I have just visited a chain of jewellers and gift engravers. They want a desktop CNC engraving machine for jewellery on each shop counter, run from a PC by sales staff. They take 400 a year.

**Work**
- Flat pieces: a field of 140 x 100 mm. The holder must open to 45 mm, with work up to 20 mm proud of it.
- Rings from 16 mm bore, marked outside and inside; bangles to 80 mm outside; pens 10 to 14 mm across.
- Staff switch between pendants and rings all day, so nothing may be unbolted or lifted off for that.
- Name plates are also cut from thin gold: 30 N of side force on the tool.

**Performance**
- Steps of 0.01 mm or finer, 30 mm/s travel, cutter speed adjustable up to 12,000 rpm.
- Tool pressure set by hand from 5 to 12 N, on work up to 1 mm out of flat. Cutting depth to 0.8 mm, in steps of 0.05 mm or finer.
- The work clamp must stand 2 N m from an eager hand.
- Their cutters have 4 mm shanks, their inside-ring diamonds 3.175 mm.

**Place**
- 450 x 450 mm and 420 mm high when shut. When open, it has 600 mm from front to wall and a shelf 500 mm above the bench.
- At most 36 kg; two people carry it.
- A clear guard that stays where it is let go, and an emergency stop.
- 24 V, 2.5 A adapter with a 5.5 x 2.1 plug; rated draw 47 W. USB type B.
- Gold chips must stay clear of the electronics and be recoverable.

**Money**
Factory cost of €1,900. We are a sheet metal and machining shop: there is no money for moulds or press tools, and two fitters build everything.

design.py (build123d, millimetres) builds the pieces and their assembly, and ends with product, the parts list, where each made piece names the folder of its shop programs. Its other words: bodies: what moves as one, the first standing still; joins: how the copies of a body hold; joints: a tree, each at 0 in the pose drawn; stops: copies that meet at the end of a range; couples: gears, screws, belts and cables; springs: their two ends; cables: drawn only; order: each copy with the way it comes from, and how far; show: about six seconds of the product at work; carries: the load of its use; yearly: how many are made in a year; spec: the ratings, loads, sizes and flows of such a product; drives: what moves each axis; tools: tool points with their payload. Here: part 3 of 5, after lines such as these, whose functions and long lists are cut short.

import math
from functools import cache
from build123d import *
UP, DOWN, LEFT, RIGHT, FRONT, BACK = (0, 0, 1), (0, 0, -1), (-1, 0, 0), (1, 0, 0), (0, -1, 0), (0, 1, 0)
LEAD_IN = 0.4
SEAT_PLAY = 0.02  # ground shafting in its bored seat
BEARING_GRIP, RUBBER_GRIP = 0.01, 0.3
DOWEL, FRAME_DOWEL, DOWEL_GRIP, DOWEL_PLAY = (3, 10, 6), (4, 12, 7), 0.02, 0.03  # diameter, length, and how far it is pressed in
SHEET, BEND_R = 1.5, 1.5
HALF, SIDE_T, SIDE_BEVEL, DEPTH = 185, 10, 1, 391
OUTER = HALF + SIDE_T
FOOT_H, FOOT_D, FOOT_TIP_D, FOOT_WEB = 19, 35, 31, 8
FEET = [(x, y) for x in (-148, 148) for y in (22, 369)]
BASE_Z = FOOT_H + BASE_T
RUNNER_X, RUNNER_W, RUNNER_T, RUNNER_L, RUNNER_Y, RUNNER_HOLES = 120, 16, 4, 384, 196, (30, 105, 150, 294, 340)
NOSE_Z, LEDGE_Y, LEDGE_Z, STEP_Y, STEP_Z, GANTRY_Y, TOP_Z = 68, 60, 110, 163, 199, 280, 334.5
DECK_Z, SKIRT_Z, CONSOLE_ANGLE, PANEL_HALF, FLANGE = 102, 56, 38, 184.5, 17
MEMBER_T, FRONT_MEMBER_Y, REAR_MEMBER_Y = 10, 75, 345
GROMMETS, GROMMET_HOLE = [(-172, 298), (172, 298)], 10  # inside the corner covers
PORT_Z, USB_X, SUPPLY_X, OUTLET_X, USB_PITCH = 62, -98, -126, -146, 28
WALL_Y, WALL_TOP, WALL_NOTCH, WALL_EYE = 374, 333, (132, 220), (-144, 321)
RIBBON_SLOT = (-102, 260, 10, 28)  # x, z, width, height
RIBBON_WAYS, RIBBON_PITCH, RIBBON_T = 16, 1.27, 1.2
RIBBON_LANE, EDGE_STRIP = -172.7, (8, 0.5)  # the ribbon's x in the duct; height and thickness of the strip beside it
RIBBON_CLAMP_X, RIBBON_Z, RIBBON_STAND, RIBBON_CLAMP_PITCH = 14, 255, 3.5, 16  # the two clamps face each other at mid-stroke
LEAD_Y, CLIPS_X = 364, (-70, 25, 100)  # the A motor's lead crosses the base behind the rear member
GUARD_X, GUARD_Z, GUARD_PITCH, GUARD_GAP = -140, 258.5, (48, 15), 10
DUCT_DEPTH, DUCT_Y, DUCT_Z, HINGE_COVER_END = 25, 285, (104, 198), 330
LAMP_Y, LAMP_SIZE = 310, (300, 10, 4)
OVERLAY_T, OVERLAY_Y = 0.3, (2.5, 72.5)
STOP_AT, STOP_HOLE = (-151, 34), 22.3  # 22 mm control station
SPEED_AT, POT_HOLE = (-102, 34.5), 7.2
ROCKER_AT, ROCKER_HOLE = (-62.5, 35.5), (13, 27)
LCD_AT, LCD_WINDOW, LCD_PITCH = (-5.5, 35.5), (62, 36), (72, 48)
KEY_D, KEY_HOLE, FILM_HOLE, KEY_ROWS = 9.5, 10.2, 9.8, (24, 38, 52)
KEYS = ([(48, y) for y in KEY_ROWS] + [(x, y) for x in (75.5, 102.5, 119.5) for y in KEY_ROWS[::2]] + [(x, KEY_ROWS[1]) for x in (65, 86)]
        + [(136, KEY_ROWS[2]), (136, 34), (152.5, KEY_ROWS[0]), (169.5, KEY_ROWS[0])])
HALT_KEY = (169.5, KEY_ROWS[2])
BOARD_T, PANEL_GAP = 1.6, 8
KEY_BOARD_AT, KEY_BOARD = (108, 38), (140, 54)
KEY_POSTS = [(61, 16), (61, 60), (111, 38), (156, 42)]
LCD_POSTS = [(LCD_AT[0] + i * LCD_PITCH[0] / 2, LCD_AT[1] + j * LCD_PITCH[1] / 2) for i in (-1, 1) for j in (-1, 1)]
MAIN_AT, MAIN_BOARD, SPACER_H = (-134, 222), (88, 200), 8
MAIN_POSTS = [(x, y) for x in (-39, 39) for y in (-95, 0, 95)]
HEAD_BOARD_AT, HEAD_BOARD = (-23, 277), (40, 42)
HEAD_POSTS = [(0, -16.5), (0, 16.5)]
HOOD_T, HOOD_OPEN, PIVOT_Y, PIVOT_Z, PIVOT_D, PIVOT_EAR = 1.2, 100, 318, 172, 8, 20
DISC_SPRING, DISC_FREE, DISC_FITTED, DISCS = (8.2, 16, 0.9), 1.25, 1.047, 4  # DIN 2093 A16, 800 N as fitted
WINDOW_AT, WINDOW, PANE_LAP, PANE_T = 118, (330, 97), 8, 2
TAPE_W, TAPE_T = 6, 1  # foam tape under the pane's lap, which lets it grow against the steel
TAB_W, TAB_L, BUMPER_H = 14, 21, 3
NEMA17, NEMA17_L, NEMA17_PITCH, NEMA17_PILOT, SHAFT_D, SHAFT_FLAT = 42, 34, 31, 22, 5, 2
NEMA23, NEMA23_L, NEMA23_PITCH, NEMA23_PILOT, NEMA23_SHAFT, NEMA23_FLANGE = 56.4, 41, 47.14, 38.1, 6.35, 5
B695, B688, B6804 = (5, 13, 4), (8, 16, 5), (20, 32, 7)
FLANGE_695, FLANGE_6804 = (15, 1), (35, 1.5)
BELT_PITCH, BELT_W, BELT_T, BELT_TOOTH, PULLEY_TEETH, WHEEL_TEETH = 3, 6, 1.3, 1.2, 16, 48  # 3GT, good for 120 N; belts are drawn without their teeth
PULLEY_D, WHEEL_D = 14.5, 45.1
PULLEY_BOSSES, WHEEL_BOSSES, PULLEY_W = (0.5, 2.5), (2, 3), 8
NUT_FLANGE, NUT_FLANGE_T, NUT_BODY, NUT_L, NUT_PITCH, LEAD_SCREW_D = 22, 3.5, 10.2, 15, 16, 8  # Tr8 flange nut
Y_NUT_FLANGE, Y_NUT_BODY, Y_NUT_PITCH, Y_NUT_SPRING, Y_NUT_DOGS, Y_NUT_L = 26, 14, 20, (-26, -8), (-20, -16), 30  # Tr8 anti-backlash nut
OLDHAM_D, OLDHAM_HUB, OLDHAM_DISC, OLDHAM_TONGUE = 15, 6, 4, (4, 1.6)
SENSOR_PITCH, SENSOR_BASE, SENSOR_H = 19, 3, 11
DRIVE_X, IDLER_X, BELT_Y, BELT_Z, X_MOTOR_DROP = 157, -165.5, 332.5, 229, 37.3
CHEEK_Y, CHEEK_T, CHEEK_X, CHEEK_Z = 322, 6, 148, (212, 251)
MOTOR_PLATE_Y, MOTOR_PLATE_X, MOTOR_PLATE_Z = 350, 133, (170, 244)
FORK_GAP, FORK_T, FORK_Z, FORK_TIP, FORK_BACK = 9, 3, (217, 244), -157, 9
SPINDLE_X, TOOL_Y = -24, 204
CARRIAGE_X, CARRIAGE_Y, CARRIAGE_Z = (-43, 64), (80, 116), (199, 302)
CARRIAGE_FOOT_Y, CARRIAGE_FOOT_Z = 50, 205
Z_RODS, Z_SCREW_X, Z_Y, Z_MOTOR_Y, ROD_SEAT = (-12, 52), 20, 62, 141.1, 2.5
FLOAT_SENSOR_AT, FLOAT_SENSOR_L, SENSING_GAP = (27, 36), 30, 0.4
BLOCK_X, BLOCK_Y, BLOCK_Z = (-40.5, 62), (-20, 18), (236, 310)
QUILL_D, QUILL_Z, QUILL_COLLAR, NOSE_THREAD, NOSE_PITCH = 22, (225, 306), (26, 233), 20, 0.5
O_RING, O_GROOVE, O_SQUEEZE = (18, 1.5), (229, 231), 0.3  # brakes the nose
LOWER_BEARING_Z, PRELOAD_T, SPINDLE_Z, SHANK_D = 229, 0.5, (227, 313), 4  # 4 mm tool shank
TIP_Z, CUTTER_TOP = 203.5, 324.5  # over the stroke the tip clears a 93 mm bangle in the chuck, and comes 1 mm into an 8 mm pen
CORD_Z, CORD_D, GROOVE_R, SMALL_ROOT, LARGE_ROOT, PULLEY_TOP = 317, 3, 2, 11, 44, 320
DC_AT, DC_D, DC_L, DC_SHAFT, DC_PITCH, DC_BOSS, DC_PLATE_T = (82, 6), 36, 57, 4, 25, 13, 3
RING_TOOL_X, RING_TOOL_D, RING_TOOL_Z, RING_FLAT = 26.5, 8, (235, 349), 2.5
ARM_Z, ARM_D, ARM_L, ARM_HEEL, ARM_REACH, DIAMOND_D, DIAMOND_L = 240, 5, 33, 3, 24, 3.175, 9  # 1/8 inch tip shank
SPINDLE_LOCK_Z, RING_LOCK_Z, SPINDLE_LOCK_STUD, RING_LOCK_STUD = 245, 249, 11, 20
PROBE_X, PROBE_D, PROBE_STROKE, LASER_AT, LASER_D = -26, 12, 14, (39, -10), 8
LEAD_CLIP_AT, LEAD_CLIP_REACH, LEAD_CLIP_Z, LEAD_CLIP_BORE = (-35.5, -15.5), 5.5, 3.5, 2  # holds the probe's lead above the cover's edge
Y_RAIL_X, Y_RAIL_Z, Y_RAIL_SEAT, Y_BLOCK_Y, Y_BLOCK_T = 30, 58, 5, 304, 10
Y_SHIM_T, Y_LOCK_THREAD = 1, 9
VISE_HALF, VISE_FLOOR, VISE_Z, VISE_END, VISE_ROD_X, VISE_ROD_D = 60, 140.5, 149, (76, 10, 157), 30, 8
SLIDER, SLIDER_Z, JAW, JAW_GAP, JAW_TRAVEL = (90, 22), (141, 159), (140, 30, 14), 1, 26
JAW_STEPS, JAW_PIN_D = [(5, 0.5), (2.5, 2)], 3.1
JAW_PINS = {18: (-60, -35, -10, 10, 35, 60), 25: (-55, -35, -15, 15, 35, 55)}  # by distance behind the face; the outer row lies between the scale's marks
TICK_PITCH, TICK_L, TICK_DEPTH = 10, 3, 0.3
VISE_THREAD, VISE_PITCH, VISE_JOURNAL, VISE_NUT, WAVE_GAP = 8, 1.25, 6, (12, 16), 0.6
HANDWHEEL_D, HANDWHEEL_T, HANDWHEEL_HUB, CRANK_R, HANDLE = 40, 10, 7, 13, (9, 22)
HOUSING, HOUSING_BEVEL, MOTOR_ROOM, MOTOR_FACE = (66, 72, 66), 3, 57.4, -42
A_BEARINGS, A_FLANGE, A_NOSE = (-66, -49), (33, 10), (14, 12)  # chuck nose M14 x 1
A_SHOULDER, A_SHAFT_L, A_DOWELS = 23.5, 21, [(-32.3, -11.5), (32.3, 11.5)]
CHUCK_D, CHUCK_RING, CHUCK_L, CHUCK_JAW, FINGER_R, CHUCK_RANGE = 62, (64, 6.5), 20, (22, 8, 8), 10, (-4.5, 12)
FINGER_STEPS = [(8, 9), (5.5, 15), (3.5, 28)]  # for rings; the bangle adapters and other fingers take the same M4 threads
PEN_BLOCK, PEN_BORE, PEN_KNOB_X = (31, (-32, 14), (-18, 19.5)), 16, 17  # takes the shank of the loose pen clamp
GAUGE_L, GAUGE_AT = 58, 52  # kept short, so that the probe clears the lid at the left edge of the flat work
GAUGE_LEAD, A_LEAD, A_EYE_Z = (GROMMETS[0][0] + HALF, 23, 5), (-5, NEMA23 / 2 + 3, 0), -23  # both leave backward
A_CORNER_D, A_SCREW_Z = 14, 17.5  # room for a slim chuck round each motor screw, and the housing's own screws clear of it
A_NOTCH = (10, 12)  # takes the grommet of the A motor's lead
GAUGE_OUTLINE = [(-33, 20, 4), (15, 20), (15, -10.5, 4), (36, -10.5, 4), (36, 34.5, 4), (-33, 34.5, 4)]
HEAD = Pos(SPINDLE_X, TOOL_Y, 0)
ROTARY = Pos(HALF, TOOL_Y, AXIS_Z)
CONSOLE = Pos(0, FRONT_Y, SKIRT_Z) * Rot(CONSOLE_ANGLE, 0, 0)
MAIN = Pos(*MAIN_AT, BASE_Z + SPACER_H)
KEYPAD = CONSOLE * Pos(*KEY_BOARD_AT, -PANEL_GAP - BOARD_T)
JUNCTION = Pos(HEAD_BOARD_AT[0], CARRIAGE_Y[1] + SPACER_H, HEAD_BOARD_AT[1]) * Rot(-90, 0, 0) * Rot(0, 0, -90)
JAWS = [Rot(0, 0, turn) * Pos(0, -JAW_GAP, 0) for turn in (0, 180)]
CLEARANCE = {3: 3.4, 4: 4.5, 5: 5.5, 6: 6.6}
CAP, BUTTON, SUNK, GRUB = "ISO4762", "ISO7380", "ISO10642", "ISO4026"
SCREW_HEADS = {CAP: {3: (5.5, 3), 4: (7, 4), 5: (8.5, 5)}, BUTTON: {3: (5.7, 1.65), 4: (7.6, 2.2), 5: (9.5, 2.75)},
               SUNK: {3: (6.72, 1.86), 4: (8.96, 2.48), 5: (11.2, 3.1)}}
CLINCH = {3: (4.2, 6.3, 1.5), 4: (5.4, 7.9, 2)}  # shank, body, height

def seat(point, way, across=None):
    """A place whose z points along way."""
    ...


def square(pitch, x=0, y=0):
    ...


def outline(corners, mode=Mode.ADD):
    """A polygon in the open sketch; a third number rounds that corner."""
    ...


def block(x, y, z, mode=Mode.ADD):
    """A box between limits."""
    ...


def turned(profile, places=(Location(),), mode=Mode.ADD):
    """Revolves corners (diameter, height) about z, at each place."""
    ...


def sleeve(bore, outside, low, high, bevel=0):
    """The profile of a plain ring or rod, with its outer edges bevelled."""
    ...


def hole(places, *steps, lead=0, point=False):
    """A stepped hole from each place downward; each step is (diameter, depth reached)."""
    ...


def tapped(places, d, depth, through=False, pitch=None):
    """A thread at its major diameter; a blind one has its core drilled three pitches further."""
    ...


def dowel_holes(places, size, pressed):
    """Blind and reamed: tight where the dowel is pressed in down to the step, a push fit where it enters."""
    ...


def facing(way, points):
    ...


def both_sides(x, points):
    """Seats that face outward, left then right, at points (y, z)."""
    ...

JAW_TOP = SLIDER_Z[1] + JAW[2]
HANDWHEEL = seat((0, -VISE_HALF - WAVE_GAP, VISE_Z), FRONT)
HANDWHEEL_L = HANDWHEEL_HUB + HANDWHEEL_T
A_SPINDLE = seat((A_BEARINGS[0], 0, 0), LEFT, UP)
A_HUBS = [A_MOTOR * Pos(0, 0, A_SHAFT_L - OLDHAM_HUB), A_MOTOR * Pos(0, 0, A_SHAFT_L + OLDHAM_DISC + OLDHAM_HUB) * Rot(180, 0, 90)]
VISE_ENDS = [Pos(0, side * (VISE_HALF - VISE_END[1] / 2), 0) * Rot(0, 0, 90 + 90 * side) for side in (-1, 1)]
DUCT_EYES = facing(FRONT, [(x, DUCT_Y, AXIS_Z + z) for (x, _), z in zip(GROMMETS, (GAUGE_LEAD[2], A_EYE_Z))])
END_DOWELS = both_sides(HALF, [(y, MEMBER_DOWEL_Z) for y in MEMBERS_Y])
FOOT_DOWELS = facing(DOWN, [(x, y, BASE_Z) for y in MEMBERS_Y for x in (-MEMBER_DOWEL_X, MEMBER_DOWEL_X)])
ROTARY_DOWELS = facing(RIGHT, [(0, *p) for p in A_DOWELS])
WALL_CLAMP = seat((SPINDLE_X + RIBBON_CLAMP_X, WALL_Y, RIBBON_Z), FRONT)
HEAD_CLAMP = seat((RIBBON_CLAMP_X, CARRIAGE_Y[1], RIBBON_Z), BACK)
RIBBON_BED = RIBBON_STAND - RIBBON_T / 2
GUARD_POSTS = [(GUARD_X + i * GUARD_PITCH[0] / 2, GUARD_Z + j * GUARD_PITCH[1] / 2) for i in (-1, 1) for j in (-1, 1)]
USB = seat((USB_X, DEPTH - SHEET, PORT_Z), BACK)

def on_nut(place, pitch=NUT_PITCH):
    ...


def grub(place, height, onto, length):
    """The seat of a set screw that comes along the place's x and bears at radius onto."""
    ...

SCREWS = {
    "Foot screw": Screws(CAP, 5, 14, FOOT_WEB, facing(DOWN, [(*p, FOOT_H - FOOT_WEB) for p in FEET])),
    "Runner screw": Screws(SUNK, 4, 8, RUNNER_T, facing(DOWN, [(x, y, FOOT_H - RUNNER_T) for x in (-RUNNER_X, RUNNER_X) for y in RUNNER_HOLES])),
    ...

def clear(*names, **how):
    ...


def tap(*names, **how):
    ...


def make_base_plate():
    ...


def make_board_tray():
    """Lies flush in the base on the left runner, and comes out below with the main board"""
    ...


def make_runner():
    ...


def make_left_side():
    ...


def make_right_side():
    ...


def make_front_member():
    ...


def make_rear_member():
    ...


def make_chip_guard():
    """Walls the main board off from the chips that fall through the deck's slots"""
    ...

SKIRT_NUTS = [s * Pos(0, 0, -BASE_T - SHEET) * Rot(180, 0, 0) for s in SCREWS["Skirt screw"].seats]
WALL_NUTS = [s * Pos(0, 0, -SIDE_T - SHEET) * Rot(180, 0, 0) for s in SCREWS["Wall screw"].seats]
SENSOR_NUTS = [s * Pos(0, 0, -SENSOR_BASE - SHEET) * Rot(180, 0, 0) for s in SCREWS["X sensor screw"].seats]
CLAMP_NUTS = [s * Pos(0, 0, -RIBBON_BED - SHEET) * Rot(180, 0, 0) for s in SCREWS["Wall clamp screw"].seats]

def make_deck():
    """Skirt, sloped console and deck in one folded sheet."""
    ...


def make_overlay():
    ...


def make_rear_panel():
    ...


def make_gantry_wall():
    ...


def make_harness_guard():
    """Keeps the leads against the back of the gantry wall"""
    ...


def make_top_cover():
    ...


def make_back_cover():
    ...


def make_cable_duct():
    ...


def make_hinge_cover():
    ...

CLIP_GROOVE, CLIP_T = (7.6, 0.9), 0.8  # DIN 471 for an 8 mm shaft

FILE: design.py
def make_vise_end():
    width, thick, top = VISE_END
    with BuildPart() as end:
        block((-width / 2, width / 2), (-thick / 2, thick / 2), (VISE_FLOOR, top))
        hole(facing(BACK, [(x, thick / 2, VISE_Z) for x in (-VISE_ROD_X, VISE_ROD_X)]), (VISE_ROD_D + SEAT_PLAY, thick), lead=LEAD_IN)
        hole([seat((0, thick / 2, VISE_Z), BACK)], (VISE_JOURNAL + 2, thick), lead=LEAD_IN)
        clear("Vise end screw", sunk=4, frame=VISE_ENDS[0].inverse())
        tapped(both_sides(width / 2, [(0, VISE_Z)]), 3, width / 2 - VISE_ROD_X, True)
    return end.part


def make_vise_rod():
    with BuildPart() as rod:
        turned(sleeve(0, VISE_ROD_D, 0, 2 * VISE_HALF, 0.5))
    return rod.part


def make_vise_slider():
    (width, length), (low, high) = SLIDER, SLIDER_Z
    with BuildPart() as slider:
        with BuildSketch(Plane.XZ):
            half = [(width / 2 - 7, low), (width / 2, low + 7), (width / 2, high)]
            outline(half + [(-x, z) for x, z in half[::-1]])
        extrude(amount=length)
        hole(facing(FRONT, [(x, -length, VISE_Z) for x in (-VISE_ROD_X, VISE_ROD_X)]), (VISE_ROD_D + 0.05, length), lead=LEAD_IN)
        hole([seat((0, -length, VISE_Z), FRONT)], VISE_NUT, (VISE_THREAD + 0.5, length), lead=LEAD_IN)
        tap("Jaw screw", frame=JAWS[0].inverse())
    return slider.part


TICKS = [(x, 4 - JAW[1]) for x in range(TICK_PITCH - JAW[0] // 2, JAW[0] // 2, TICK_PITCH)]


def make_vise_jaw():
    length, width, height = JAW
    with BuildPart() as jaw:
        block((-length / 2, length / 2), (-width, 0), (SLIDER_Z[1], JAW_TOP))
        for step, drop in JAW_STEPS:  # thin plate stands proud on the upper step, so that the nose passes over the jaw
            block((-length / 2, length / 2), (-step, 0), (JAW_TOP - drop, JAW_TOP), Mode.SUBTRACT)
        hole([Pos(0, 10, JAW_TOP)], (42, JAW_STEPS[-1][1]))  # hollow for round work
        hole([Pos(x, -behind, JAW_TOP) for behind, row in JAW_PINS.items() for x in row], (JAW_PIN_D, 8), point=True)
        with BuildSketch(Plane.XY.offset(JAW_TOP)):  # scale
            with Locations(TICKS):
                SlotCenterToCenter(TICK_L, 1, rotation=90)
        extrude(amount=-TICK_DEPTH, mode=Mode.SUBTRACT)
        clear("Jaw screw", sunk=height - SCREWS["Jaw screw"].grip, frame=JAWS[0].inverse())
    return jaw.part


VISE_SPAN, VISE_TAIL = VISE_HALF - VISE_END[1], VISE_HALF + WAVE_GAP + HANDWHEEL_L


def make_vise_screw():
    """M8 left-hand toward the handwheel (+z) and right-hand behind, to close clockwise. A wave washer keeps the front shoulder on its bush."""
    d, j, rear = VISE_THREAD, VISE_JOURNAL - 0.04, 0.2 - VISE_SPAN
    with BuildPart() as screw:
        turned([(0, -VISE_HALF), (j - 0.8, -VISE_HALF), (j, 0.4 - VISE_HALF), (j, rear), (d - 1, rear), (d, rear + 0.5), (d, -2), (6.2, -2), (6.2, 2), (d, 2),
                (d, VISE_SPAN - 0.5), (d - 1, VISE_SPAN), (j, VISE_SPAN), (j, VISE_TAIL - 0.4), (j - 0.8, VISE_TAIL), (0, VISE_TAIL)])
        block((VISE_JOURNAL / 2 - 0.5, d), (-d, d), (VISE_HALF + 1.5, VISE_HALF + 7.5), Mode.SUBTRACT)
    return screw.part


def vise_nut():
    with BuildPart() as nut:
        turned(sleeve(VISE_THREAD, VISE_NUT[0] + 0.04, 0, VISE_NUT[1], 0.4))
    return nut.part


def make_right_hand_nut():
    return vise_nut()


def make_left_hand_nut():
    return vise_nut()


def make_handwheel():
    with BuildPart() as wheel:
        turned([(VISE_JOURNAL, 0), (14, 0), (14, HANDWHEEL_HUB), (HANDWHEEL_D - 2, HANDWHEEL_HUB), (HANDWHEEL_D, HANDWHEEL_HUB + 1), (HANDWHEEL_D, HANDWHEEL_L - 1),
                (HANDWHEEL_D - 2, HANDWHEEL_L), (VISE_JOURNAL, HANDWHEEL_L)])
        tap("Handle screw", through=HANDWHEEL_T, frame=HANDWHEEL.inverse())
        tapped([seat((7, 0, HANDWHEEL_HUB / 2), RIGHT)], 3, 7, True)
    return wheel.part


def make_crank_handle():
    d, length = HANDLE
    grip = SCREWS["Handle screw"].grip
    with BuildPart() as handle:
        turned([(CLEARANCE[4], 0), (d - 1, 0), (d + 1, length - 6), (d + 1, length - 0.5), (d, length), (7.5, length), (7.5, grip), (CLEARANCE[4], grip)])
    return handle.part


# ---- A axis, pen holder and tool length gauge

def make_rotary_housing():
    length, width, height = HOUSING
    with BuildPart() as housing:
        block((-length, 0), (-width / 2, width / 2), (-height / 2, height / 2))
        chamfer(housing.edges().filter_by(Axis.X), HOUSING_BEVEL)
        with BuildSketch(Plane.YZ):
            RectangleRounded(MOTOR_ROOM, MOTOR_ROOM, 6.5)  # NEMA 23
            with Locations(square(NEMA23_PITCH)):
                Circle(A_CORNER_D / 2)
        extrude(amount=MOTOR_FACE, mode=Mode.SUBTRACT)
        recess, flange = FLANGE_6804[0] + 1, FLANGE_6804[1]
        hole([A_SPINDLE], (recess, flange), (B6804[1] - BEARING_GRIP, length + MOTOR_FACE), lead=LEAD_IN)  # one bore for both flanged bearings
        hole([seat((MOTOR_FACE, 0, 0), RIGHT)], (NEMA23_PILOT + 0.1, 2), (recess, MOTOR_FACE - A_BEARINGS[1] + flange), lead=LEAD_IN)
        block((-A_NOTCH[0], 0), (0, width / 2), (-A_NOTCH[1] / 2, A_NOTCH[1] / 2), Mode.SUBTRACT)
        dowel_holes(ROTARY_DOWELS, DOWEL, pressed=True)
        tap("Rotary screw", "A motor screw")
    return housing.part


A_TAIL, A_SOCKET_FLOOR = A_BEARINGS[0] - MOTOR_FACE + 2.5, A_BEARINGS[0] - A_HUBS[1].position.X
A_SPACER_L, A_NUT_D, A_NUT_T = A_BEARINGS[1] - A_BEARINGS[0] - 2 * B6804[2], 31, 4.5


def make_rotary_spindle():
    """Hollow for the Oldham coupling, whose far hub is bonded into it with retaining compound"""
    (flange, face), (nose, reach), d = A_FLANGE, A_NOSE, B6804[0]
    room, socket, mouth = OLDHAM_D + 1, OLDHAM_D + 0.1, A_SOCKET_FLOOR - OLDHAM_HUB
    with BuildPart() as spindle:
        turned([(0, A_SOCKET_FLOOR), (socket, A_SOCKET_FLOOR), (socket, mouth), (room, mouth - 0.5), (room, A_TAIL + LEAD_IN), (room + 2 * LEAD_IN, A_TAIL),
                (d - 1.2, A_TAIL), (d, A_TAIL + 0.6), (d, 0), (A_SHOULDER, 0), (A_SHOULDER, 0.5), (flange, 0.5), (flange, 4.5), (flange - 2, 4.5), (flange - 2, 6), (flange, 6),
                (flange, face), (nose - 1.6, face), (nose - 1.6, face + 2), (nose, face + 2), (nose, face + reach - 0.6), (nose - 1.2, face + reach), (0, face + reach)])
    return spindle.part


def make_bearing_spacer():
    """Between the inner rings; ground 0.02 shorter than the outer rings stand apart, which sets the preload"""
    with BuildPart() as spacer:
        turned(sleeve(B6804[0] + 0.1, A_SHOULDER, 0, A_SPACER_L))
    return spacer.part


def make_bearing_nut():
    """M20 x 1, drawn up to 5 N m on the inner rings and their spacer"""
    with BuildPart() as nut:
        turned([(B6804[0], 0), (A_SHOULDER, 0), (A_SHOULDER, 0.5), (A_NUT_D, 0.5), (A_NUT_D, A_NUT_T), (B6804[0], A_NUT_T)])
        hole([Pos(side * (A_NUT_D / 2 - 2.5), 0, A_NUT_T) for side in (-1, 1)], (2, 2.5), point=True)
    return nut.part


def make_finger():
    profile, start = [(0, -6), (3, -6), (4, -5.5), (4, -1.5), (3, -1.5), (3, 0)], 0
    for d, end in FINGER_STEPS:
        profile += [(d, start), (d, end - 0.3), (d - 0.6, end)]
        start = end
    with BuildPart() as finger:
        turned(profile + [(0, start)])
        d, height = FINGER_STEPS[0]
        hole([seat((d / 2, 0, height / 2), RIGHT)], (2.5, d))  # for the pin that tightens it
    return finger.part


def make_pen_holder():
    length, y, z = PEN_BLOCK
    with BuildPart() as holder:
        block((0, length), y, z)
        fillet(holder.edges().filter_by(Axis.X), 3)
        hole([seat((length, 0, 0), RIGHT)], (PEN_BORE, length), lead=1)
        tapped([seat((PEN_KNOB_X, y[0], 0), FRONT)], 6, -y[0], True)
        tap("Pen holder screw")
    return holder.part


def make_pen_knob():
    with BuildPart() as knob:  # M6
        turned([(0, 0), (4.8, 0), (6, 0.6), (6, 26), (12, 26), (12, 34), (20, 34), (22, 35), (22, 44), (18, 46), (0, 46)])
    return knob.part


GAUGE_TOP = GAUGE_OUTLINE[-1][1]


def make_gauge_housing():
    x, y, z = GAUGE_LEAD
    with BuildPart() as housing:
        with BuildSketch(Plane.YZ):
            outline(GAUGE_OUTLINE)
        extrude(amount=GAUGE_L)
        with BuildSketch(Plane.YZ.offset(GAUGE_L)):  # room for the switch and its lead
            outline([(-10, 22.5, 3.2), (y - 5, 22.5, 3), (y - 5, z - 5, 3.2), (y + 4, z - 5, 3.2), (y + 4, 29.5, 3.2), (-10, 29.5, 3.2)])
        extrude(amount=-16, mode=Mode.SUBTRACT)
        hole([seat((GAUGE_L - 16, y, z), RIGHT)], (7, GAUGE_L - 16 - x + 4), point=True)
        hole([seat((x, GAUGE_OUTLINE[3][0], z), BACK)], (7, GAUGE_OUTLINE[3][0] - y))
        tapped([Pos(GAUGE_AT, 0, GAUGE_TOP)], 6, 5, True)
        tap("Gauge screw", "Gauge lid screw")
    return housing.part


def make_gauge_lid():
    with BuildPart() as lid:
        with BuildSketch(Plane.YZ.offset(GAUGE_L)):
            outline(GAUGE_OUTLINE)
        extrude(amount=SHEET)
        clear("Gauge lid screw")
    return lid.part


# ---- Circuit boards

def bare_board(size, posts):
    with BuildPart() as board:
        with BuildSketch():
            Rectangle(*size)
            with Locations(posts):
                Circle(1.6, mode=Mode.SUBTRACT)
        extrude(amount=BOARD_T)
    return board.part


KEY_BOARD_POSTS = [(x - KEY_BOARD_AT[0], y - KEY_BOARD_AT[1]) for x, y in KEY_POSTS]


def make_main_board():
    return bare_board(MAIN_BOARD, MAIN_POSTS)


def make_key_board():
    return bare_board(KEY_BOARD, KEY_BOARD_POSTS)


def make_head_board():
    return bare_board(HEAD_BOARD, HEAD_POSTS)


# ---- Standard parts and bought units

@cache
def make_screw(standard, d, length):
    head, height = (d, 0) if standard == GRUB else SCREW_HEADS[standard][d]
    top = {CAP: [(d, 0), (head, 0), (head, 0.9 * height), (0.9 * head, height), (0, height)],
           BUTTON: [(d, 0), (head, 0), (head, 0.15 * height), (0.85 * head, 0.5 * height), (0.55 * head, height), (0, height)],
           SUNK: [(d, -height), (head, 0), (0, 0)], GRUB: [(d, 0), (0, 0)]}[standard]
    with BuildPart() as screw:
        turned([(0, -length), (0.76 * d, -length), (d, 0.12 * d - length), *top])
        with BuildSketch(Plane.XY.offset(top[-1][1])):
            RegularPolygon({CAP: 0.4, GRUB: 0.25}.get(standard, 0.31) * d, 6, major_radius=False)
        extrude(amount=-0.4 * d, mode=Mode.SUBTRACT)
    return screw.part


@cache
def make_ring(bore, outside, low, high, bevel=0):
    """Washers, sleeves, pins and the like."""
    with BuildPart() as ring:
        turned(sleeve(bore, outside, low, high, bevel))
    return ring.part


def make_inner_ring(bearing):
    bore, outside, width = bearing
    return make_ring(bore, bore + 0.32 * (outside - bore), 0, width)


def make_outer_ring(bearing):
    bore, outside, width = bearing
    return make_ring(bore + 0.38 * (outside - bore), outside, 0, width)


def make_flanged_ring(bearing, rim):
    (bore, outside, width), (flange, thick) = bearing, rim
    inside = bore + 0.38 * (outside - bore)
    with BuildPart() as ring:
        turned([(inside, 0), (outside, 0), (outside, width - thick), (flange, width - thick), (flange, width), (inside, width)])
    return ring.part


@cache
def make_disc_spring():
    bore, outside, thick = DISC_SPRING
    with BuildPart() as disc:
        turned([(outside, 0), (outside, thick), (bore, DISC_FITTED), (bore, DISC_FITTED - thick)])
    return disc.part


def make_o_ring():
    with BuildPart() as ring:
        Torus(sum(O_RING) / 2, O_RING[1] / 2)
    return ring.part


def make_linear_shaft(d, length, thread, depth, ends=2):
    with BuildPart() as shaft:
        turned(sleeve(0, d, 0, length, 0.5))
        tapped([Pos(0, 0, length), Rot(180, 0, 0)][:ends], thread, depth)
    return shaft.part


def make_bushing(size):
    return make_ring(size[0] + 0.04, size[1], -size[2], 0, 0.5)


@cache
def make_nut(d, across, height):
    with BuildPart() as nut:
        with BuildSketch():
            RegularPolygon(across / 2, 6, major_radius=False)
            Circle(d / 2, mode=Mode.SUBTRACT)
        extrude(amount=height)
    return nut.part


@cache
def make_lock_nut(d):
    across, height, top = {5: (8, 4.7, 6.2), 8: (13, 6.8, 9.2)}[d]  # ISO 7040
    with BuildPart() as nut:
        add(make_nut(d, across, height))
        turned(sleeve(d, 1.16 * across, 0, height, 0.07 * across), mode=Mode.INTERSECT)
        turned([(d, height), (0.94 * across, height), (0.8 * across, top), (d, top)])
    return nut.part


def make_circlip():
    with BuildPart() as clip:
        turned(sleeve(CLIP_GROOVE[0], 10.5, -CLIP_T, 0))
        block((0, 6), (-0.75, 0.75), (-CLIP_T, 0), Mode.SUBTRACT)
    return clip.part


@cache
def make_clinch_nut(d):
    shank, body, height = CLINCH[d]
    with BuildPart() as nut:
        turned([(d, -0.9), (shank, -0.9), (shank, 0), (body, 0), (body, height), (d, height)])
    return nut.part


def make_standoff(length):
    return make_ring(3, CLINCH[3][0], 0, length)


@cache
def make_board_spacer():
    with BuildPart() as spacer:
        with BuildSketch():
            RegularPolygon(2.75, 6, major_radius=False)
        extrude(amount=SPACER_H)
        turned(sleeve(0, 3, -5, 0))
        hole([Pos(0, 0, SPACER_H)], (3, 6))
    return spacer.part


@cache
def make_foot():
    with BuildPart() as foot:
        turned([(12, 0), (FOOT_TIP_D, 0, 2), (FOOT_D, FOOT_H), (CLEARANCE[5], FOOT_H), (CLEARANCE[5], FOOT_H - FOOT_WEB), (12, FOOT_H - FOOT_WEB)])
    return foot.part


@cache
def make_bumper():
    with BuildPart() as bumper:
        turned([(0, -BUMPER_H), (8.4, -BUMPER_H), (10, 0), (0, 0)])
    return bumper.part


@cache
def make_grommet():
    with BuildPart() as grommet:
        turned([(6.5, -SHEET - 1.5), (13, -SHEET - 1.5), (13, -SHEET), (GROMMET_HOLE, -SHEET), (GROMMET_HOLE, 0), (13, 0), (13, 1.5), (6.5, 1.5)])
    return grommet.part


def make_ribbon_grommet():
    width, height = RIBBON_SLOT[2:]
    with BuildPart() as grommet:
        for lap, low, high in ((1.5, -SHEET - 1.5, -SHEET), (0, -SHEET, 0), (1.5, 0, 1.5)):
            with BuildSketch(Plane.XY.offset(low)):
                RectangleRounded(width + 2 * lap, height + 2 * lap, 3 + lap)
                RectangleRounded(width - 3, height - 3, 1.5, mode=Mode.SUBTRACT)
            extrude(amount=high - low)
    return grommet.part


def make_edge_strip():
    """Lies round the lower edge of the gantry wall's left flange, where the head ribbon rises past it"""
    face, (high, thick) = SHEET + EDGE_STRIP[1], EDGE_STRIP
    with BuildPart() as strip:
        with BuildSketch(Plane.XZ):
            outline([(0, 0), (0, -thick), (face, -thick, thick), (face, high), (SHEET, high), (SHEET, 0)])
        extrude(amount=DEPTH - WALL_Y - SHEET - BEND_R)
    return strip.part


def make_window_tape():
    with BuildPart() as tape:
        with BuildSketch():
            Rectangle(*[size + PANE_LAP + TAPE_W for size in WINDOW])
            Rectangle(*[size + PANE_LAP - TAPE_W for size in WINDOW], mode=Mode.SUBTRACT)
        extrude(amount=TAPE_T)
    return tape.part


@cache
def make_cable_clip(width, gap, height):
    """Holds a cable that runs along x at this height."""
    with BuildPart() as clip:
        block((-5, 5), (-width / 2 - 3, width / 2 + 3), (0, height + gap / 2 + 1.5))
        block((-5, 5), (-width / 2, width / 2), (height - gap / 2, height + gap / 2), Mode.SUBTRACT)
    return clip.part


@cache
def make_ribbon_clamp():
    """Its bar snaps down on a ribbon that runs along x."""
    half = RIBBON_WAYS * RIBBON_PITCH / 2 + 0.3
    with BuildPart() as clamp:
        block((-RIBBON_CLAMP_PITCH / 2 - 5, RIBBON_CLAMP_PITCH / 2 + 5), (-half - 2, half + 2), (0, RIBBON_BED))
        block((-4, 4), (-half - 2, half + 2), (RIBBON_BED, RIBBON_BED + RIBBON_T + 1.5))
        block((-4, 4), (-half, half), (RIBBON_BED, RIBBON_BED + RIBBON_T), Mode.SUBTRACT)
        clear("Wall clamp screw", frame=WALL_CLAMP.inverse())
    return clamp.part


def make_lead_clip():
    with BuildPart() as clip:
        with BuildSketch(Plane.YZ):
            near, far = LEAD_CLIP_REACH - 1, LEAD_CLIP_REACH + 1
            outline([(-3.5, 0), (far, 0), (far, LEAD_CLIP_Z), (near, LEAD_CLIP_Z), (near, 1), (-3.5, 1)])
            with Locations((LEAD_CLIP_REACH, LEAD_CLIP_Z)):
                Circle(LEAD_CLIP_BORE / 2 + 1)
                Circle(LEAD_CLIP_BORE / 2, mode=Mode.SUBTRACT)
        extrude(amount=3, both=True)
        hole([Pos(0, 0, 1)], (CLEARANCE[3], 1))
    return clip.part


@cache
def make_stepper():
    """NEMA 17: 31 mm hole square, 22 mm pilot; its socket lies toward +x."""
    with BuildPart() as motor:
        block((-NEMA17 / 2, NEMA17 / 2), (-NEMA17 / 2, NEMA17 / 2), (-NEMA17_L, 0))
        chamfer(motor.edges().filter_by(Axis.Z), 4)
        turned(sleeve(0, NEMA17_PILOT, 0, 2))
        block((NEMA17 / 2, NEMA17 / 2 + 4), (-8, 8), (-NEMA17_L + 1, -NEMA17_L + 9))
        turned([(0, -28), (22.2, -28), (22.2, -6), (SHAFT_D + 0.1, -6), (SHAFT_D + 0.1, 2), (0, 2)], mode=Mode.SUBTRACT)
        hole([Pos(*p) for p in square(NEMA17_PITCH)], (3, 5))
    return motor.part


def rotor(d, flat, reach, drum, low, high):
    """A motor's turning part; the flat on its shaft lies toward +x."""
    with BuildPart() as part:
        turned([(0, low), (drum, low), (drum, high), (d, high), (d, reach - 0.4), (d - 0.8, reach), (0, reach)])
        block((flat, d), (-d, d), (5, reach), Mode.SUBTRACT)
    return part.part


@cache
def make_stepper_rotor():
    return rotor(SHAFT_D, SHAFT_FLAT, 24, 22, -27.9, -6.1)


def make_a_motor():
    """NEMA 23: 47.14 mm hole square, 38.1 mm pilot."""
    with BuildPart() as motor:
        with BuildSketch():
            RectangleRounded(NEMA23, NEMA23, 6)
        extrude(amount=-NEMA23_L)
        with BuildSketch(Plane.XY.offset(-NEMA23_FLANGE)):
            with Locations(square(NEMA23 + 2)):
                RectangleRounded(22, 22, 4)
        extrude(amount=-NEMA23_L, mode=Mode.SUBTRACT)
        turned(sleeve(0, NEMA23_PILOT, 0, 1.6))
        block((-5, 5), (-A_LEAD[1], -NEMA23 / 2), (2 - NEMA23_L, 7 - NEMA23_L))  # the lead's grommet
        turned([(0, -34), (30.2, -34), (30.2, -7), (NEMA23_SHAFT + 0.1, -7), (NEMA23_SHAFT + 0.1, 1.6), (0, 1.6)], mode=Mode.SUBTRACT)
        hole([Pos(*p) for p in square(NEMA23_PITCH)], (4.5, NEMA23_FLANGE))
    return motor.part


def make_a_rotor():
    return rotor(NEMA23_SHAFT, NEMA23_SHAFT / 2 - 0.5, A_SHAFT_L, 30, -33.9, -7.1)


@cache
def make_oldham_hub():
    """Its tongue lies along y, its set screw's thread toward +x."""
    width, height = OLDHAM_TONGUE
    with BuildPart() as hub:
        block((-width / 2, width / 2), (-OLDHAM_D, OLDHAM_D), (OLDHAM_HUB, OLDHAM_HUB + height))
        turned(sleeve(0, OLDHAM_D, 0, OLDHAM_HUB))
        turned(sleeve(NEMA23_SHAFT, OLDHAM_D, 0, OLDHAM_HUB + height), mode=Mode.INTERSECT)
        hole([grub(Location(), OLDHAM_HUB / 2, 0, OLDHAM_D / 2)], (3, OLDHAM_D / 2))
    return hub.part


def make_oldham_disc():
    width, height = OLDHAM_TONGUE
    with BuildPart() as disc:
        turned(sleeve(0, OLDHAM_D - 0.4, 0, OLDHAM_DISC))
        block((-width / 2, width / 2), (-OLDHAM_D, OLDHAM_D), (0, height), Mode.SUBTRACT)
        block((-OLDHAM_D, OLDHAM_D), (-width / 2, width / 2), (OLDHAM_DISC - height, OLDHAM_DISC), Mode.SUBTRACT)
    return disc.part


def make_spindle_motor():
    with BuildPart() as motor:
        turned([(0, -DC_L), (DC_D, -DC_L, 2), (DC_D, 0, 1), (DC_BOSS, 0), (DC_BOSS, DC_PLATE_T), (0, DC_PLATE_T)])
        turned([(0, -48), (24.2, -48), (24.2, -8), (DC_SHAFT + 0.1, -8), (DC_SHAFT + 0.1, DC_PLATE_T), (0, DC_PLATE_T)], mode=Mode.SUBTRACT)
        hole([Pos(0, side * DC_PITCH / 2) for side in (-1, 1)], (3, 4.5))
        block((-4, 4), (9, 14), (-DC_L - 3, -DC_L))  # terminals
    return motor.part


def make_spindle_rotor():
    return rotor(DC_SHAFT, DC_SHAFT / 2 - 0.5, 26, 24, -47.9, -8.1)


@cache
def make_toothed_pulley(d, bosses):
    """Hubless 3GT pulley, drawn at the tips of its teeth, with its set screw's thread toward +x."""
    low, rim = bosses[0], d + 3.6
    high = low + PULLEY_W
    with BuildPart() as pulley:
        turned([(SHAFT_D, 0), (7, 0), (7, low), (rim, low), (rim, low + 0.8), (d, low + 0.8), (d, high - 0.8), (rim, high - 0.8), (rim, high), (7, high),
                (7, high + bosses[1]), (SHAFT_D, high + bosses[1])])
        hole([seat((d / 2, 0, low + PULLEY_W / 2), RIGHT)], (3, d / 2))
    return pulley.part


def make_idler():
    half, rim = PULLEY_W / 2, PULLEY_D + 3.6
    with BuildPart() as idler:
        turned([(7.1, -half), (rim, -half), (rim, 0.8 - half), (PULLEY_D, 0.8 - half), (PULLEY_D, half - 0.8), (rim, half - 0.8), (rim, half), (7.1, half),
                (7.1, 2.1), (9.1, 2.1), (9.1, -2.1), (7.1, -2.1)])
    return idler.part

def make_idler_race():
    half = FORK_GAP / 2
    with BuildPart() as race:
        turned([(5.1, -half), (7, -half), (7, -2), (9, -2), (9, 2), (7, 2), (7, half), (5.1, half)])
    return race.part


def loop(first, second, span):
    """The line round two wheels of these diameters, the second at span along x."""
    lean = math.asin((first - second) / 2 / span)
    nx, ny = math.sin(lean), math.cos(lean)
    a, b = (first / 2 * nx, first / 2 * ny), (span + second / 2 * nx, second / 2 * ny)
    with BuildLine() as line:
        Line(a, b)
        ThreePointArc(b, (span + second / 2, 0), (b[0], -b[1]))
        Line((b[0], -b[1]), (a[0], -a[1]))
        ThreePointArc((a[0], -a[1]), (-first / 2, 0), a)
    return line.wire()


def make_toothed_belt(first, second, span):
    with BuildPart() as belt:
        with BuildSketch():
            add(Face(loop(first + 2 * BELT_T, second + 2 * BELT_T, span)))
            add(Face(loop(first, second, span)), mode=Mode.SUBTRACT)
        extrude(amount=BELT_W / 2, both=True)
    return belt.part


def make_round_belt():
    path = loop(SMALL_ROOT + CORD_D, LARGE_ROOT + CORD_D, math.hypot(*DC_AT))
    with BuildPart() as belt:
        with BuildSketch(Plane(path @ 0, z_dir=path % 0)):
            Circle(CORD_D / 2)
        sweep(path=path)
    return belt.part


def make_lead_screw(span, tail, head=B695[2]):
    """Tr8 between two bearings span apart, with 5 mm journals: the near one is head long, the far one runs on by tail and has a flat toward +x."""
    end = span + tail
    with BuildPart() as screw:
        turned([(0, -head), (SHAFT_D - 0.8, -head), (SHAFT_D, 0.4 - head), (SHAFT_D, 0), (7, 0), (7, 1), (LEAD_SCREW_D, 1.5), (LEAD_SCREW_D, span - 1.5), (7, span - 1), (7, span), (SHAFT_D, span),
                (SHAFT_D, end - 0.4), (SHAFT_D - 0.8, end), (0, end)])
        block((SHAFT_FLAT, SHAFT_D), (-SHAFT_D, SHAFT_D), (span + B695[2] + 2, end), Mode.SUBTRACT)
    return screw.part


def make_lead_nut():
    with BuildPart() as nut:
        turned([(LEAD_SCREW_D + 0.1, NUT_FLANGE_T - NUT_L), (NUT_BODY, NUT_FLANGE_T - NUT_L), (NUT_BODY, 0), (NUT_FLANGE, 0), (NUT_FLANGE, NUT_FLANGE_T), (LEAD_SCREW_D + 0.1, NUT_FLANGE_T)])
        hole(on_nut(Location()), (3.5, NUT_FLANGE_T))
    return nut.part


def make_y_nut():
    """The fixed half of the anti-backlash nut; a dog on its boss keeps the other half from turning."""
    bore, (_, seat_z), (tip, root) = LEAD_SCREW_D + 0.1, Y_NUT_SPRING, Y_NUT_DOGS
    with BuildPart() as nut:
        turned([(bore, tip), (NUT_BODY, tip), (NUT_BODY, seat_z), (Y_NUT_BODY, seat_z), (Y_NUT_BODY, 0), (Y_NUT_FLANGE, 0), (Y_NUT_FLANGE, NUT_FLANGE_T), (bore, NUT_FLANGE_T)])
        block((-NUT_BODY, 0), (-NUT_BODY, NUT_BODY), (tip, root + 1), Mode.SUBTRACT)
        hole(on_nut(Location(), Y_NUT_PITCH), (3.5, NUT_FLANGE_T))
    return nut.part


def make_take_up_nut():
    bore, (seat_z, _), (root, tip) = LEAD_SCREW_D + 0.1, Y_NUT_SPRING, Y_NUT_DOGS
    with BuildPart() as nut:
        turned([(bore, -Y_NUT_L), (Y_NUT_BODY, -Y_NUT_L), (Y_NUT_BODY, seat_z), (NUT_BODY, seat_z), (NUT_BODY, tip), (bore, tip)])
        block((0, NUT_BODY), (-NUT_BODY, NUT_BODY), (root - 1, tip), Mode.SUBTRACT)
    return nut.part


def make_coupling():
    with BuildPart() as coupling:
        turned(sleeve(SHAFT_D, 16, 0, 24, 0.5))
        for z in (9.5, 11.5, 13.5):
            turned(sleeve(9, 16, z, z + 0.6), mode=Mode.SUBTRACT)
        hole([grub(Location(), z, 0, 8) for z in (5, 19)], (3, 8))
    return coupling.part


@cache
def make_home_sensor():
    with BuildPart() as sensor:
        with BuildSketch():
            SlotOverall(SENSOR_PITCH + 6.4, 6.4)
            with GridLocations(SENSOR_PITCH, 0, 2, 1):
                Circle(1.65, mode=Mode.SUBTRACT)
        extrude(amount=SENSOR_BASE)
        for side in (-1, 1):
            block((side * 2, side * 6), (-3.2, 3.2), (SENSOR_BASE, SENSOR_H))
    return sensor.part


def make_float_sensor():
    with BuildPart() as sensor:
        turned([(0, 0), (5, 0), (5, FLOAT_SENSOR_L - 1), (4, FLOAT_SENSOR_L - 1), (4, FLOAT_SENSOR_L), (0, FLOAT_SENSOR_L)])
    return sensor.part


def make_probe():
    top = BLOCK_Z[1]
    with BuildPart() as probe:
        turned([(9.1, BLOCK_Z[0] - 3), (PROBE_D, BLOCK_Z[0] - 3), (PROBE_D, top), (15, top), (15, top + 11), (13, top + 13), (0, top + 13), (0, 262.1),
                (10.6, 262.1), (10.6, 260 - PROBE_STROKE), (9.1, 260 - PROBE_STROKE)])
    return probe.part


def make_probe_plunger():
    with BuildPart() as plunger:
        turned([(0, 213), (2.5, 214), (2.5, 217), (9, 218), (9, 260), (10.5, 260), (10.5, 262), (0, 262)])
    return plunger.part


def make_cutter():
    with BuildPart() as cutter:
        turned([(0, TIP_Z), (0.6, TIP_Z), (SHANK_D, TIP_Z + 5), (SHANK_D, CUTTER_TOP), (0, CUTTER_TOP)])
    return cutter.part


def make_diamond_tip():
    with BuildPart() as tip:
        turned([(0, -DIAMOND_L), (DIAMOND_D, 2 - DIAMOND_L), (DIAMOND_D, 0), (0, 0)])
    return tip.part


def make_tool_switch():
    with BuildPart() as switch:
        turned([(0, -7), (6, -7), (6, 0), (9, 0), (9, 1.2), (5, 1.2), (5, 2.4), (0, 2.4)])
    return switch.part


LEVER_STUD = 35


@cache
def make_lever_stud():
    with BuildPart() as stud:
        turned([(0, 0), (4, 0), (5, 0.5), (5, LEVER_STUD), (10, LEVER_STUD), (10, LEVER_STUD + 7), (6, LEVER_STUD + 7), (6, LEVER_STUD + 18), (0, LEVER_STUD + 18)])
    return stud.part


@cache
def make_lever_handle():
    low = LEVER_STUD + 7
    with BuildPart() as handle:
        turned([(6, low), (13, low), (12.5, low + 17, 2.5), (0, low + 17), (0, low + 11), (6, low + 11)])
        turned([(0, 3.5), (7, 3.5), (7, 26), (9.5, 34), (9.5, 40, 4), (0, 40)], [Pos(0, 0, low + 11.5) * Rot(0, 73, 0)])
    return handle.part


def chuck_slide(play):
    """The T section of a chuck jaw, across x."""
    half = [(CHUCK_JAW[1] / 2 + play, 0), (CHUCK_JAW[1] / 2 + play, -5 + play), (CHUCK_JAW[1] / 2 + 1.5 + play, -5 + play), (CHUCK_JAW[1] / 2 + 1.5 + play, -CHUCK_JAW[2] - play)]
    outline(half + [(-y, z) for y, z in half[::-1]])


def make_chuck_body():
    ring = CHUCK_RING[1] + 0.5
    with BuildPart() as body:
        turned([(A_NOSE[0], 0), (32, 0), (32, 0.4), (30, 0.4), (30, ring + 0.1), (CHUCK_D - 2, ring + 0.1), (CHUCK_D, ring + 1.1), (CHUCK_D, CHUCK_L - 1), (CHUCK_D - 2, CHUCK_L), (A_NOSE[0], CHUCK_L)])
        for turn in (0, 120, 240):
            with BuildSketch(Plane(Rot(0, 0, turn) * seat((0, 0, CHUCK_L + 2), RIGHT))):
                chuck_slide(0.04)
            extrude(amount=CHUCK_D, mode=Mode.SUBTRACT)
        hole([grub(Rot(0, 0, turn), 14, 0, CHUCK_D / 2) for turn in (35, 85, 155, 205, 275, 325)], (4, 8))  # for the tommy bars
    return body.part


def make_scroll_ring():
    d, width = CHUCK_RING
    with BuildPart() as ring:
        turned(sleeve(30.1, d, 0.5, 0.5 + width, 1))
        hole([grub(Rot(0, 0, turn), 0.5 + width / 2, 0, d / 2) for turn in range(0, 360, 60)], (3, 8))
    return ring.part


@cache
def make_chuck_jaw():
    with BuildPart() as jaw:
        with BuildSketch(Plane.YZ.offset(-5)):
            chuck_slide(0)
        extrude(amount=CHUCK_JAW[0])
        with BuildSketch():
            outline([(-5, 0), (0, -8.66), (CHUCK_JAW[0], -8.66), (CHUCK_JAW[0], 8.66), (0, 8.66)])
        extrude(amount=-CHUCK_JAW[2], mode=Mode.INTERSECT)
        hole([Location()], (4, 6.5))
    return jaw.part


LEGEND_T = 1


def make_stop_switch():
    with BuildPart() as switch:
        turned([(0, -36), (20, -36), (20, -14), (22, -14), (22, 0), (29, 0), (29, 7), (26, 9), (18.2, 9), (18.2, 7), (20.2, 7), (20.2, 0.9), (0, 0.9)])
    return switch.part


def make_stop_button():
    with BuildPart() as button:
        turned([(0, 5), (20, 5), (20, 6.9), (18, 6.9), (18, 14), (38, 14), (40, 16), (40, 25, 3), (24, 28), (0, 28.5)])
    return button.part


def make_potentiometer():
    with BuildPart() as pot:
        turned([(0, -9), (16, -9), (16, 0), (7, 0), (7, 6), (6.1, 6), (6.1, -2), (12.2, -2), (12.2, -5), (0, -5)])
        block((-6, 6), (6, 13), (-6, -4))  # terminals
    return pot.part


def make_pot_shaft():
    with BuildPart() as shaft:
        turned([(0, -4.9), (12, -4.9), (12, -2.1), (6, -2.1), (6, 15), (0, 15)])
        block((1.5, 3), (-3, 3), (8, 15), Mode.SUBTRACT)
    return shaft.part


def make_speed_knob():
    with BuildPart() as knob:
        turned([(14, 2.5), (28, 2.5), (28, 4), (22, 6), (19.5, 18, 1.5), (0, 18.5), (0, 15), (6, 15), (6, 7), (14, 7)])
        block((1.5, 3.1), (-3, 3), (8, 15))
        with Locations((0, 0, 13)), PolarLocations(11.4, 12):
            Cylinder(1.5, 13, mode=Mode.SUBTRACT)
        block((-0.5, 0.5), (3, 11), (17.6, 19), Mode.SUBTRACT)  # pointer
    return knob.part


def make_rocker_housing():
    w, l = ROCKER_HOLE[0] / 2 - 0.05, ROCKER_HOLE[1] / 2 - 0.05
    under = -SHEET - OVERLAY_T
    with BuildPart() as housing:
        with BuildSketch():
            RectangleRounded(16.5, 33, 1)
        extrude(amount=1.5)
        with BuildSketch(Plane.YZ):
            half = [(l, 0), (l, under), (l + 0.5, under), (l, under - 6), (l, -16)]
            outline(half + [(-y, z) for y, z in half[::-1]])
        extrude(amount=w, both=True)
        block((-5.1, 5.1), (-11, 11), (-5, 1.5), Mode.SUBTRACT)
        hole([seat((5.9, 0, -1), RIGHT)], (2.1, 11.8))
    return housing.part


def make_rocker():
    with BuildPart() as rocker:
        with BuildSketch(Plane.YZ):
            outline([(-9.5, -2), (9.5, -2), (9.5, 2), (0, 2.8), (-9, 5.5)])
        extrude(amount=5, both=True)
        turned(sleeve(0, 2, -5.8, 5.8), [seat((0, 0, -1), RIGHT)])
    return rocker.part


def make_display():
    with BuildPart() as display:
        with BuildSketch():
            Rectangle(LCD_PITCH[0] + 6, LCD_PITCH[1] + 6)
            with GridLocations(*LCD_PITCH, 2, 2):
                Circle(1.6, mode=Mode.SUBTRACT)
        extrude(amount=-BOARD_T)
        block((-33, 33), (-20, 20), (0, PANEL_GAP - SHEET - 0.2))
        with BuildSketch():
            RectangleRounded(LCD_WINDOW[0] - 0.8, LCD_WINDOW[1] - 0.8, 1)
        extrude(amount=PANEL_GAP)
        block((28, 33), (-8, 8), (-BOARD_T - 6, -BOARD_T))  # socket
    return display.part


@cache
def make_key():
    with BuildPart() as key:
        block((-3, 3), (-3, 3), (0, 3.5))
        turned([(0, 3.5), (3.5, 3.5), (3.5, 5), (KEY_D, 5), (KEY_D, PANEL_GAP + 1.2, 0.8), (0, PANEL_GAP + 1.4)])
    return key.part


@cache
def make_jack(bore, pin):
    with BuildPart() as jack:
        turned([(0, -13), (6.5, -13), (6.5, -8), (8, -8), (8, 0), (10, 0), (10, 2), (bore, 2), (bore, -7), (pin, -7), (pin, 0), (0, 0)])
    return jack.part


def make_usb_socket():
    with BuildPart() as socket:
        with BuildSketch():
            SlotOverall(USB_PITCH + 10, 12)
        extrude(amount=-7)
        block((-8, 8), (-7, 7), (-20, 0))
        block((-4.3, 4.3), (-4, 4), (-9, 0), Mode.SUBTRACT)
        hole([Pos(side * USB_PITCH / 2, 0) for side in (-1, 1)], (3, 6))
    return socket.part


def make_lamp():
    with BuildPart() as lamp:
        Box(*LAMP_SIZE, align=(Align.CENTER, Align.CENTER, Align.MAX))
    return lamp.part


# ---- Assembly

X_BEARINGS = facing(BACK, [(DRIVE_X, y, BELT_Z) for y in (CHEEK_Y, MOTOR_PLATE_Y)])
Y_BEARINGS = [seat((SPINDLE_X, Y_BLOCK_Y, Y_RAIL_Z), BACK)]
Y_THRUST = [seat((SPINDLE_X, FRONT_MEMBER_Y + side * (MEMBER_T / 2 + FLANGE_695[1] - B695[2]), Y_RAIL_Z), (0, side, 0)) for side in (1, -1)]
Y_SCREW_HEAD = MEMBER_T + 2 * FLANGE_695[1] + Y_LOCK_THREAD
Z_SCREW_START = CARRIAGE_FOOT_Z + FLANGE_695[1]
FOOT_BEARING, *Z_BEARINGS = [HEAD * Pos(Z_SCREW_X, Z_Y, z) for z in (Z_SCREW_START - B695[2], CARRIAGE_Z[1])]
SPINDLE_BEARINGS = [HEAD * Pos(0, 0, z) for z in (LOWER_BEARING_Z, QUILL_Z[1] - B688[2])]
ROTARY_BEARINGS = [ROTARY * seat((x, 0, 0), way) * Pos(0, 0, -B6804[2]) for x, way in zip(A_BEARINGS, (LEFT, RIGHT))]
PIVOTS = both_sides(OUTER, [(PIVOT_Y, PIVOT_Z)])
INSIDE_PIVOTS = [p * Pos(0, 0, -SIDE_T) * Rot(180, 0, 0) for p in PIVOTS]
DISC_STACK = [Pos(0, 0, (n + n % 2) * DISC_FITTED) * Rot(180 * (n % 2), 0, 0) for n in range(DISCS)]
JACKS = facing(BACK, [(x, DEPTH, PORT_Z) for x in (SUPPLY_X, OUTLET_X)])
STOP = CONSOLE * Pos(*STOP_AT, OVERLAY_T + LEGEND_T)
POT = CONSOLE * Pos(*SPEED_AT, -SHEET)
ROCKER = CONSOLE * Pos(*ROCKER_AT, OVERLAY_T)
DISPLAY = CONSOLE * Pos(*LCD_AT, -PANEL_GAP)
IDLER = seat((IDLER_X, BELT_Y, BELT_Z), BACK)
DC_MOTOR = HEAD * Pos(*DC_AT, BLOCK_Z[1])
RING_LOCK = HEAD * seat((RING_TOOL_X, -RING_FLAT, RING_LOCK_Z), FRONT)


def screws(name):
    return SCREWS[name].copies()


def dowels(places, size):
    d, length, depth = size
    return [p * Pos(0, 0, -depth) * make_ring(0, d, 0, length, d / 10) for p in places]


if __name__ == "__main__":
    assembly = Compound(children=[
        make_base_plate(),  # Base plate
        make_board_tray(),  # Board tray
        *[Pos(x, RUNNER_Y) * make_runner() for x in (-RUNNER_X, RUNNER_X)],  # Runner
        *[Pos(*p) * make_foot() for p in FEET],  # Foot
        make_left_side(),  # Left side
        make_right_side(),  # Right side
        make_front_member(),  # Front member
        make_rear_member(),  # Rear member
        *dowels(END_DOWELS + FOOT_DOWELS, FRAME_DOWEL),  # Frame dowel
        make_chip_guard(),  # Chip guard
        make_deck(),  # Deck
        make_rear_panel(),  # Rear panel
        make_gantry_wall(),  # Gantry wall
        seat((GUARD_X, WALL_Y + GUARD_GAP, GUARD_Z), BACK) * make_harness_guard(),  # Harness guard
        make_top_cover(),  # Top cover
        make_back_cover(),  # Back cover
        make_cable_duct(),  # Cable duct
        make_hinge_cover(),  # Hinge cover
        *[p * make_clinch_nut(3) for p in SKIRT_NUTS + SENSOR_NUTS + CLAMP_NUTS],  # Clinch nut M3
        *[p * make_clinch_nut(4) for p in WALL_NUTS],  # Clinch nut M4
        *[CONSOLE * seat((*p, 0), DOWN) * make_standoff(PANEL_GAP) for p in KEY_POSTS + LCD_POSTS],  # Console standoff
        *[seat((x, WALL_Y, z), BACK) * make_standoff(GUARD_GAP) for x, z in GUARD_POSTS],  # Guard standoff
        *[s * Pos(0, 0, -SIDE_T - DUCT_DEPTH) * make_standoff(DUCT_DEPTH) for s in SCREWS["Duct screw"].seats],  # Duct standoff
        *[p * make_grommet() for p in [*[Pos(*p, DECK_Z) for p in GROMMETS], seat((WALL_EYE[0], WALL_Y, WALL_EYE[1]), FRONT), *DUCT_EYES]],  # Grommet
        seat((RIBBON_SLOT[0], WALL_Y, RIBBON_SLOT[1]), FRONT) * make_ribbon_grommet(),  # Ribbon grommet
        Pos(-HALF, DEPTH, STEP_Z) * make_edge_strip(),  # Edge strip
        *[p * make_ribbon_clamp() for p in (WALL_CLAMP, HEAD * HEAD_CLAMP)],  # Ribbon clamp
        *[Pos(x, LEAD_Y, BASE_Z) * make_cable_clip(4, 4, 4) for x in CLIPS_X],  # Cable clip
        Pos(0, LAMP_Y, TOP_Z) * make_lamp(),  # Lamp

        CONSOLE * make_overlay(),  # Overlay
        STOP * make_ring(STOP_HOLE, 50, -LEGEND_T, 0),  # Stop legend
        STOP * make_stop_switch(),  # Stop switch
        STOP * make_stop_button(),  # Stop button
        CONSOLE * Pos(*STOP_AT, -SHEET - 5) * make_nut(22, 26, 5),  # Stop ring nut
        POT * make_potentiometer(),  # Potentiometer
        POT * make_pot_shaft(),  # Potentiometer shaft
        POT * Pos(0, 0, SHEET + OVERLAY_T) * make_nut(7, 10, 2),  # Potentiometer nut
        POT * make_speed_knob(),  # Speed knob
        ROCKER * make_rocker_housing(),  # Power switch
        ROCKER * make_rocker(),  # Power rocker
        DISPLAY * make_display(),  # Display
        KEYPAD * make_key_board(),  # Key board
        *[CONSOLE * Pos(*p, -PANEL_GAP) * make_key() for p in KEYS],  # Key
        CONSOLE * Pos(*HALT_KEY, -PANEL_GAP) * make_key(),  # Halt key
        MAIN * make_main_board(),  # Main board
        *[p * Pos(*at, -SPACER_H) * make_board_spacer() for p, posts in ((MAIN, MAIN_POSTS), (HEAD * JUNCTION, HEAD_POSTS)) for at in posts],  # Board spacer
        JACKS[0] * make_jack(5.7, 2),  # Jack
        JACKS[1] * make_jack(3.7, 1.3),  # Outlet jack
        *[p * Pos(0, 0, -SHEET - 4) * make_nut(8, 13, 4) for p in JACKS],  # Jack nut
        USB * make_usb_socket(),  # USB socket
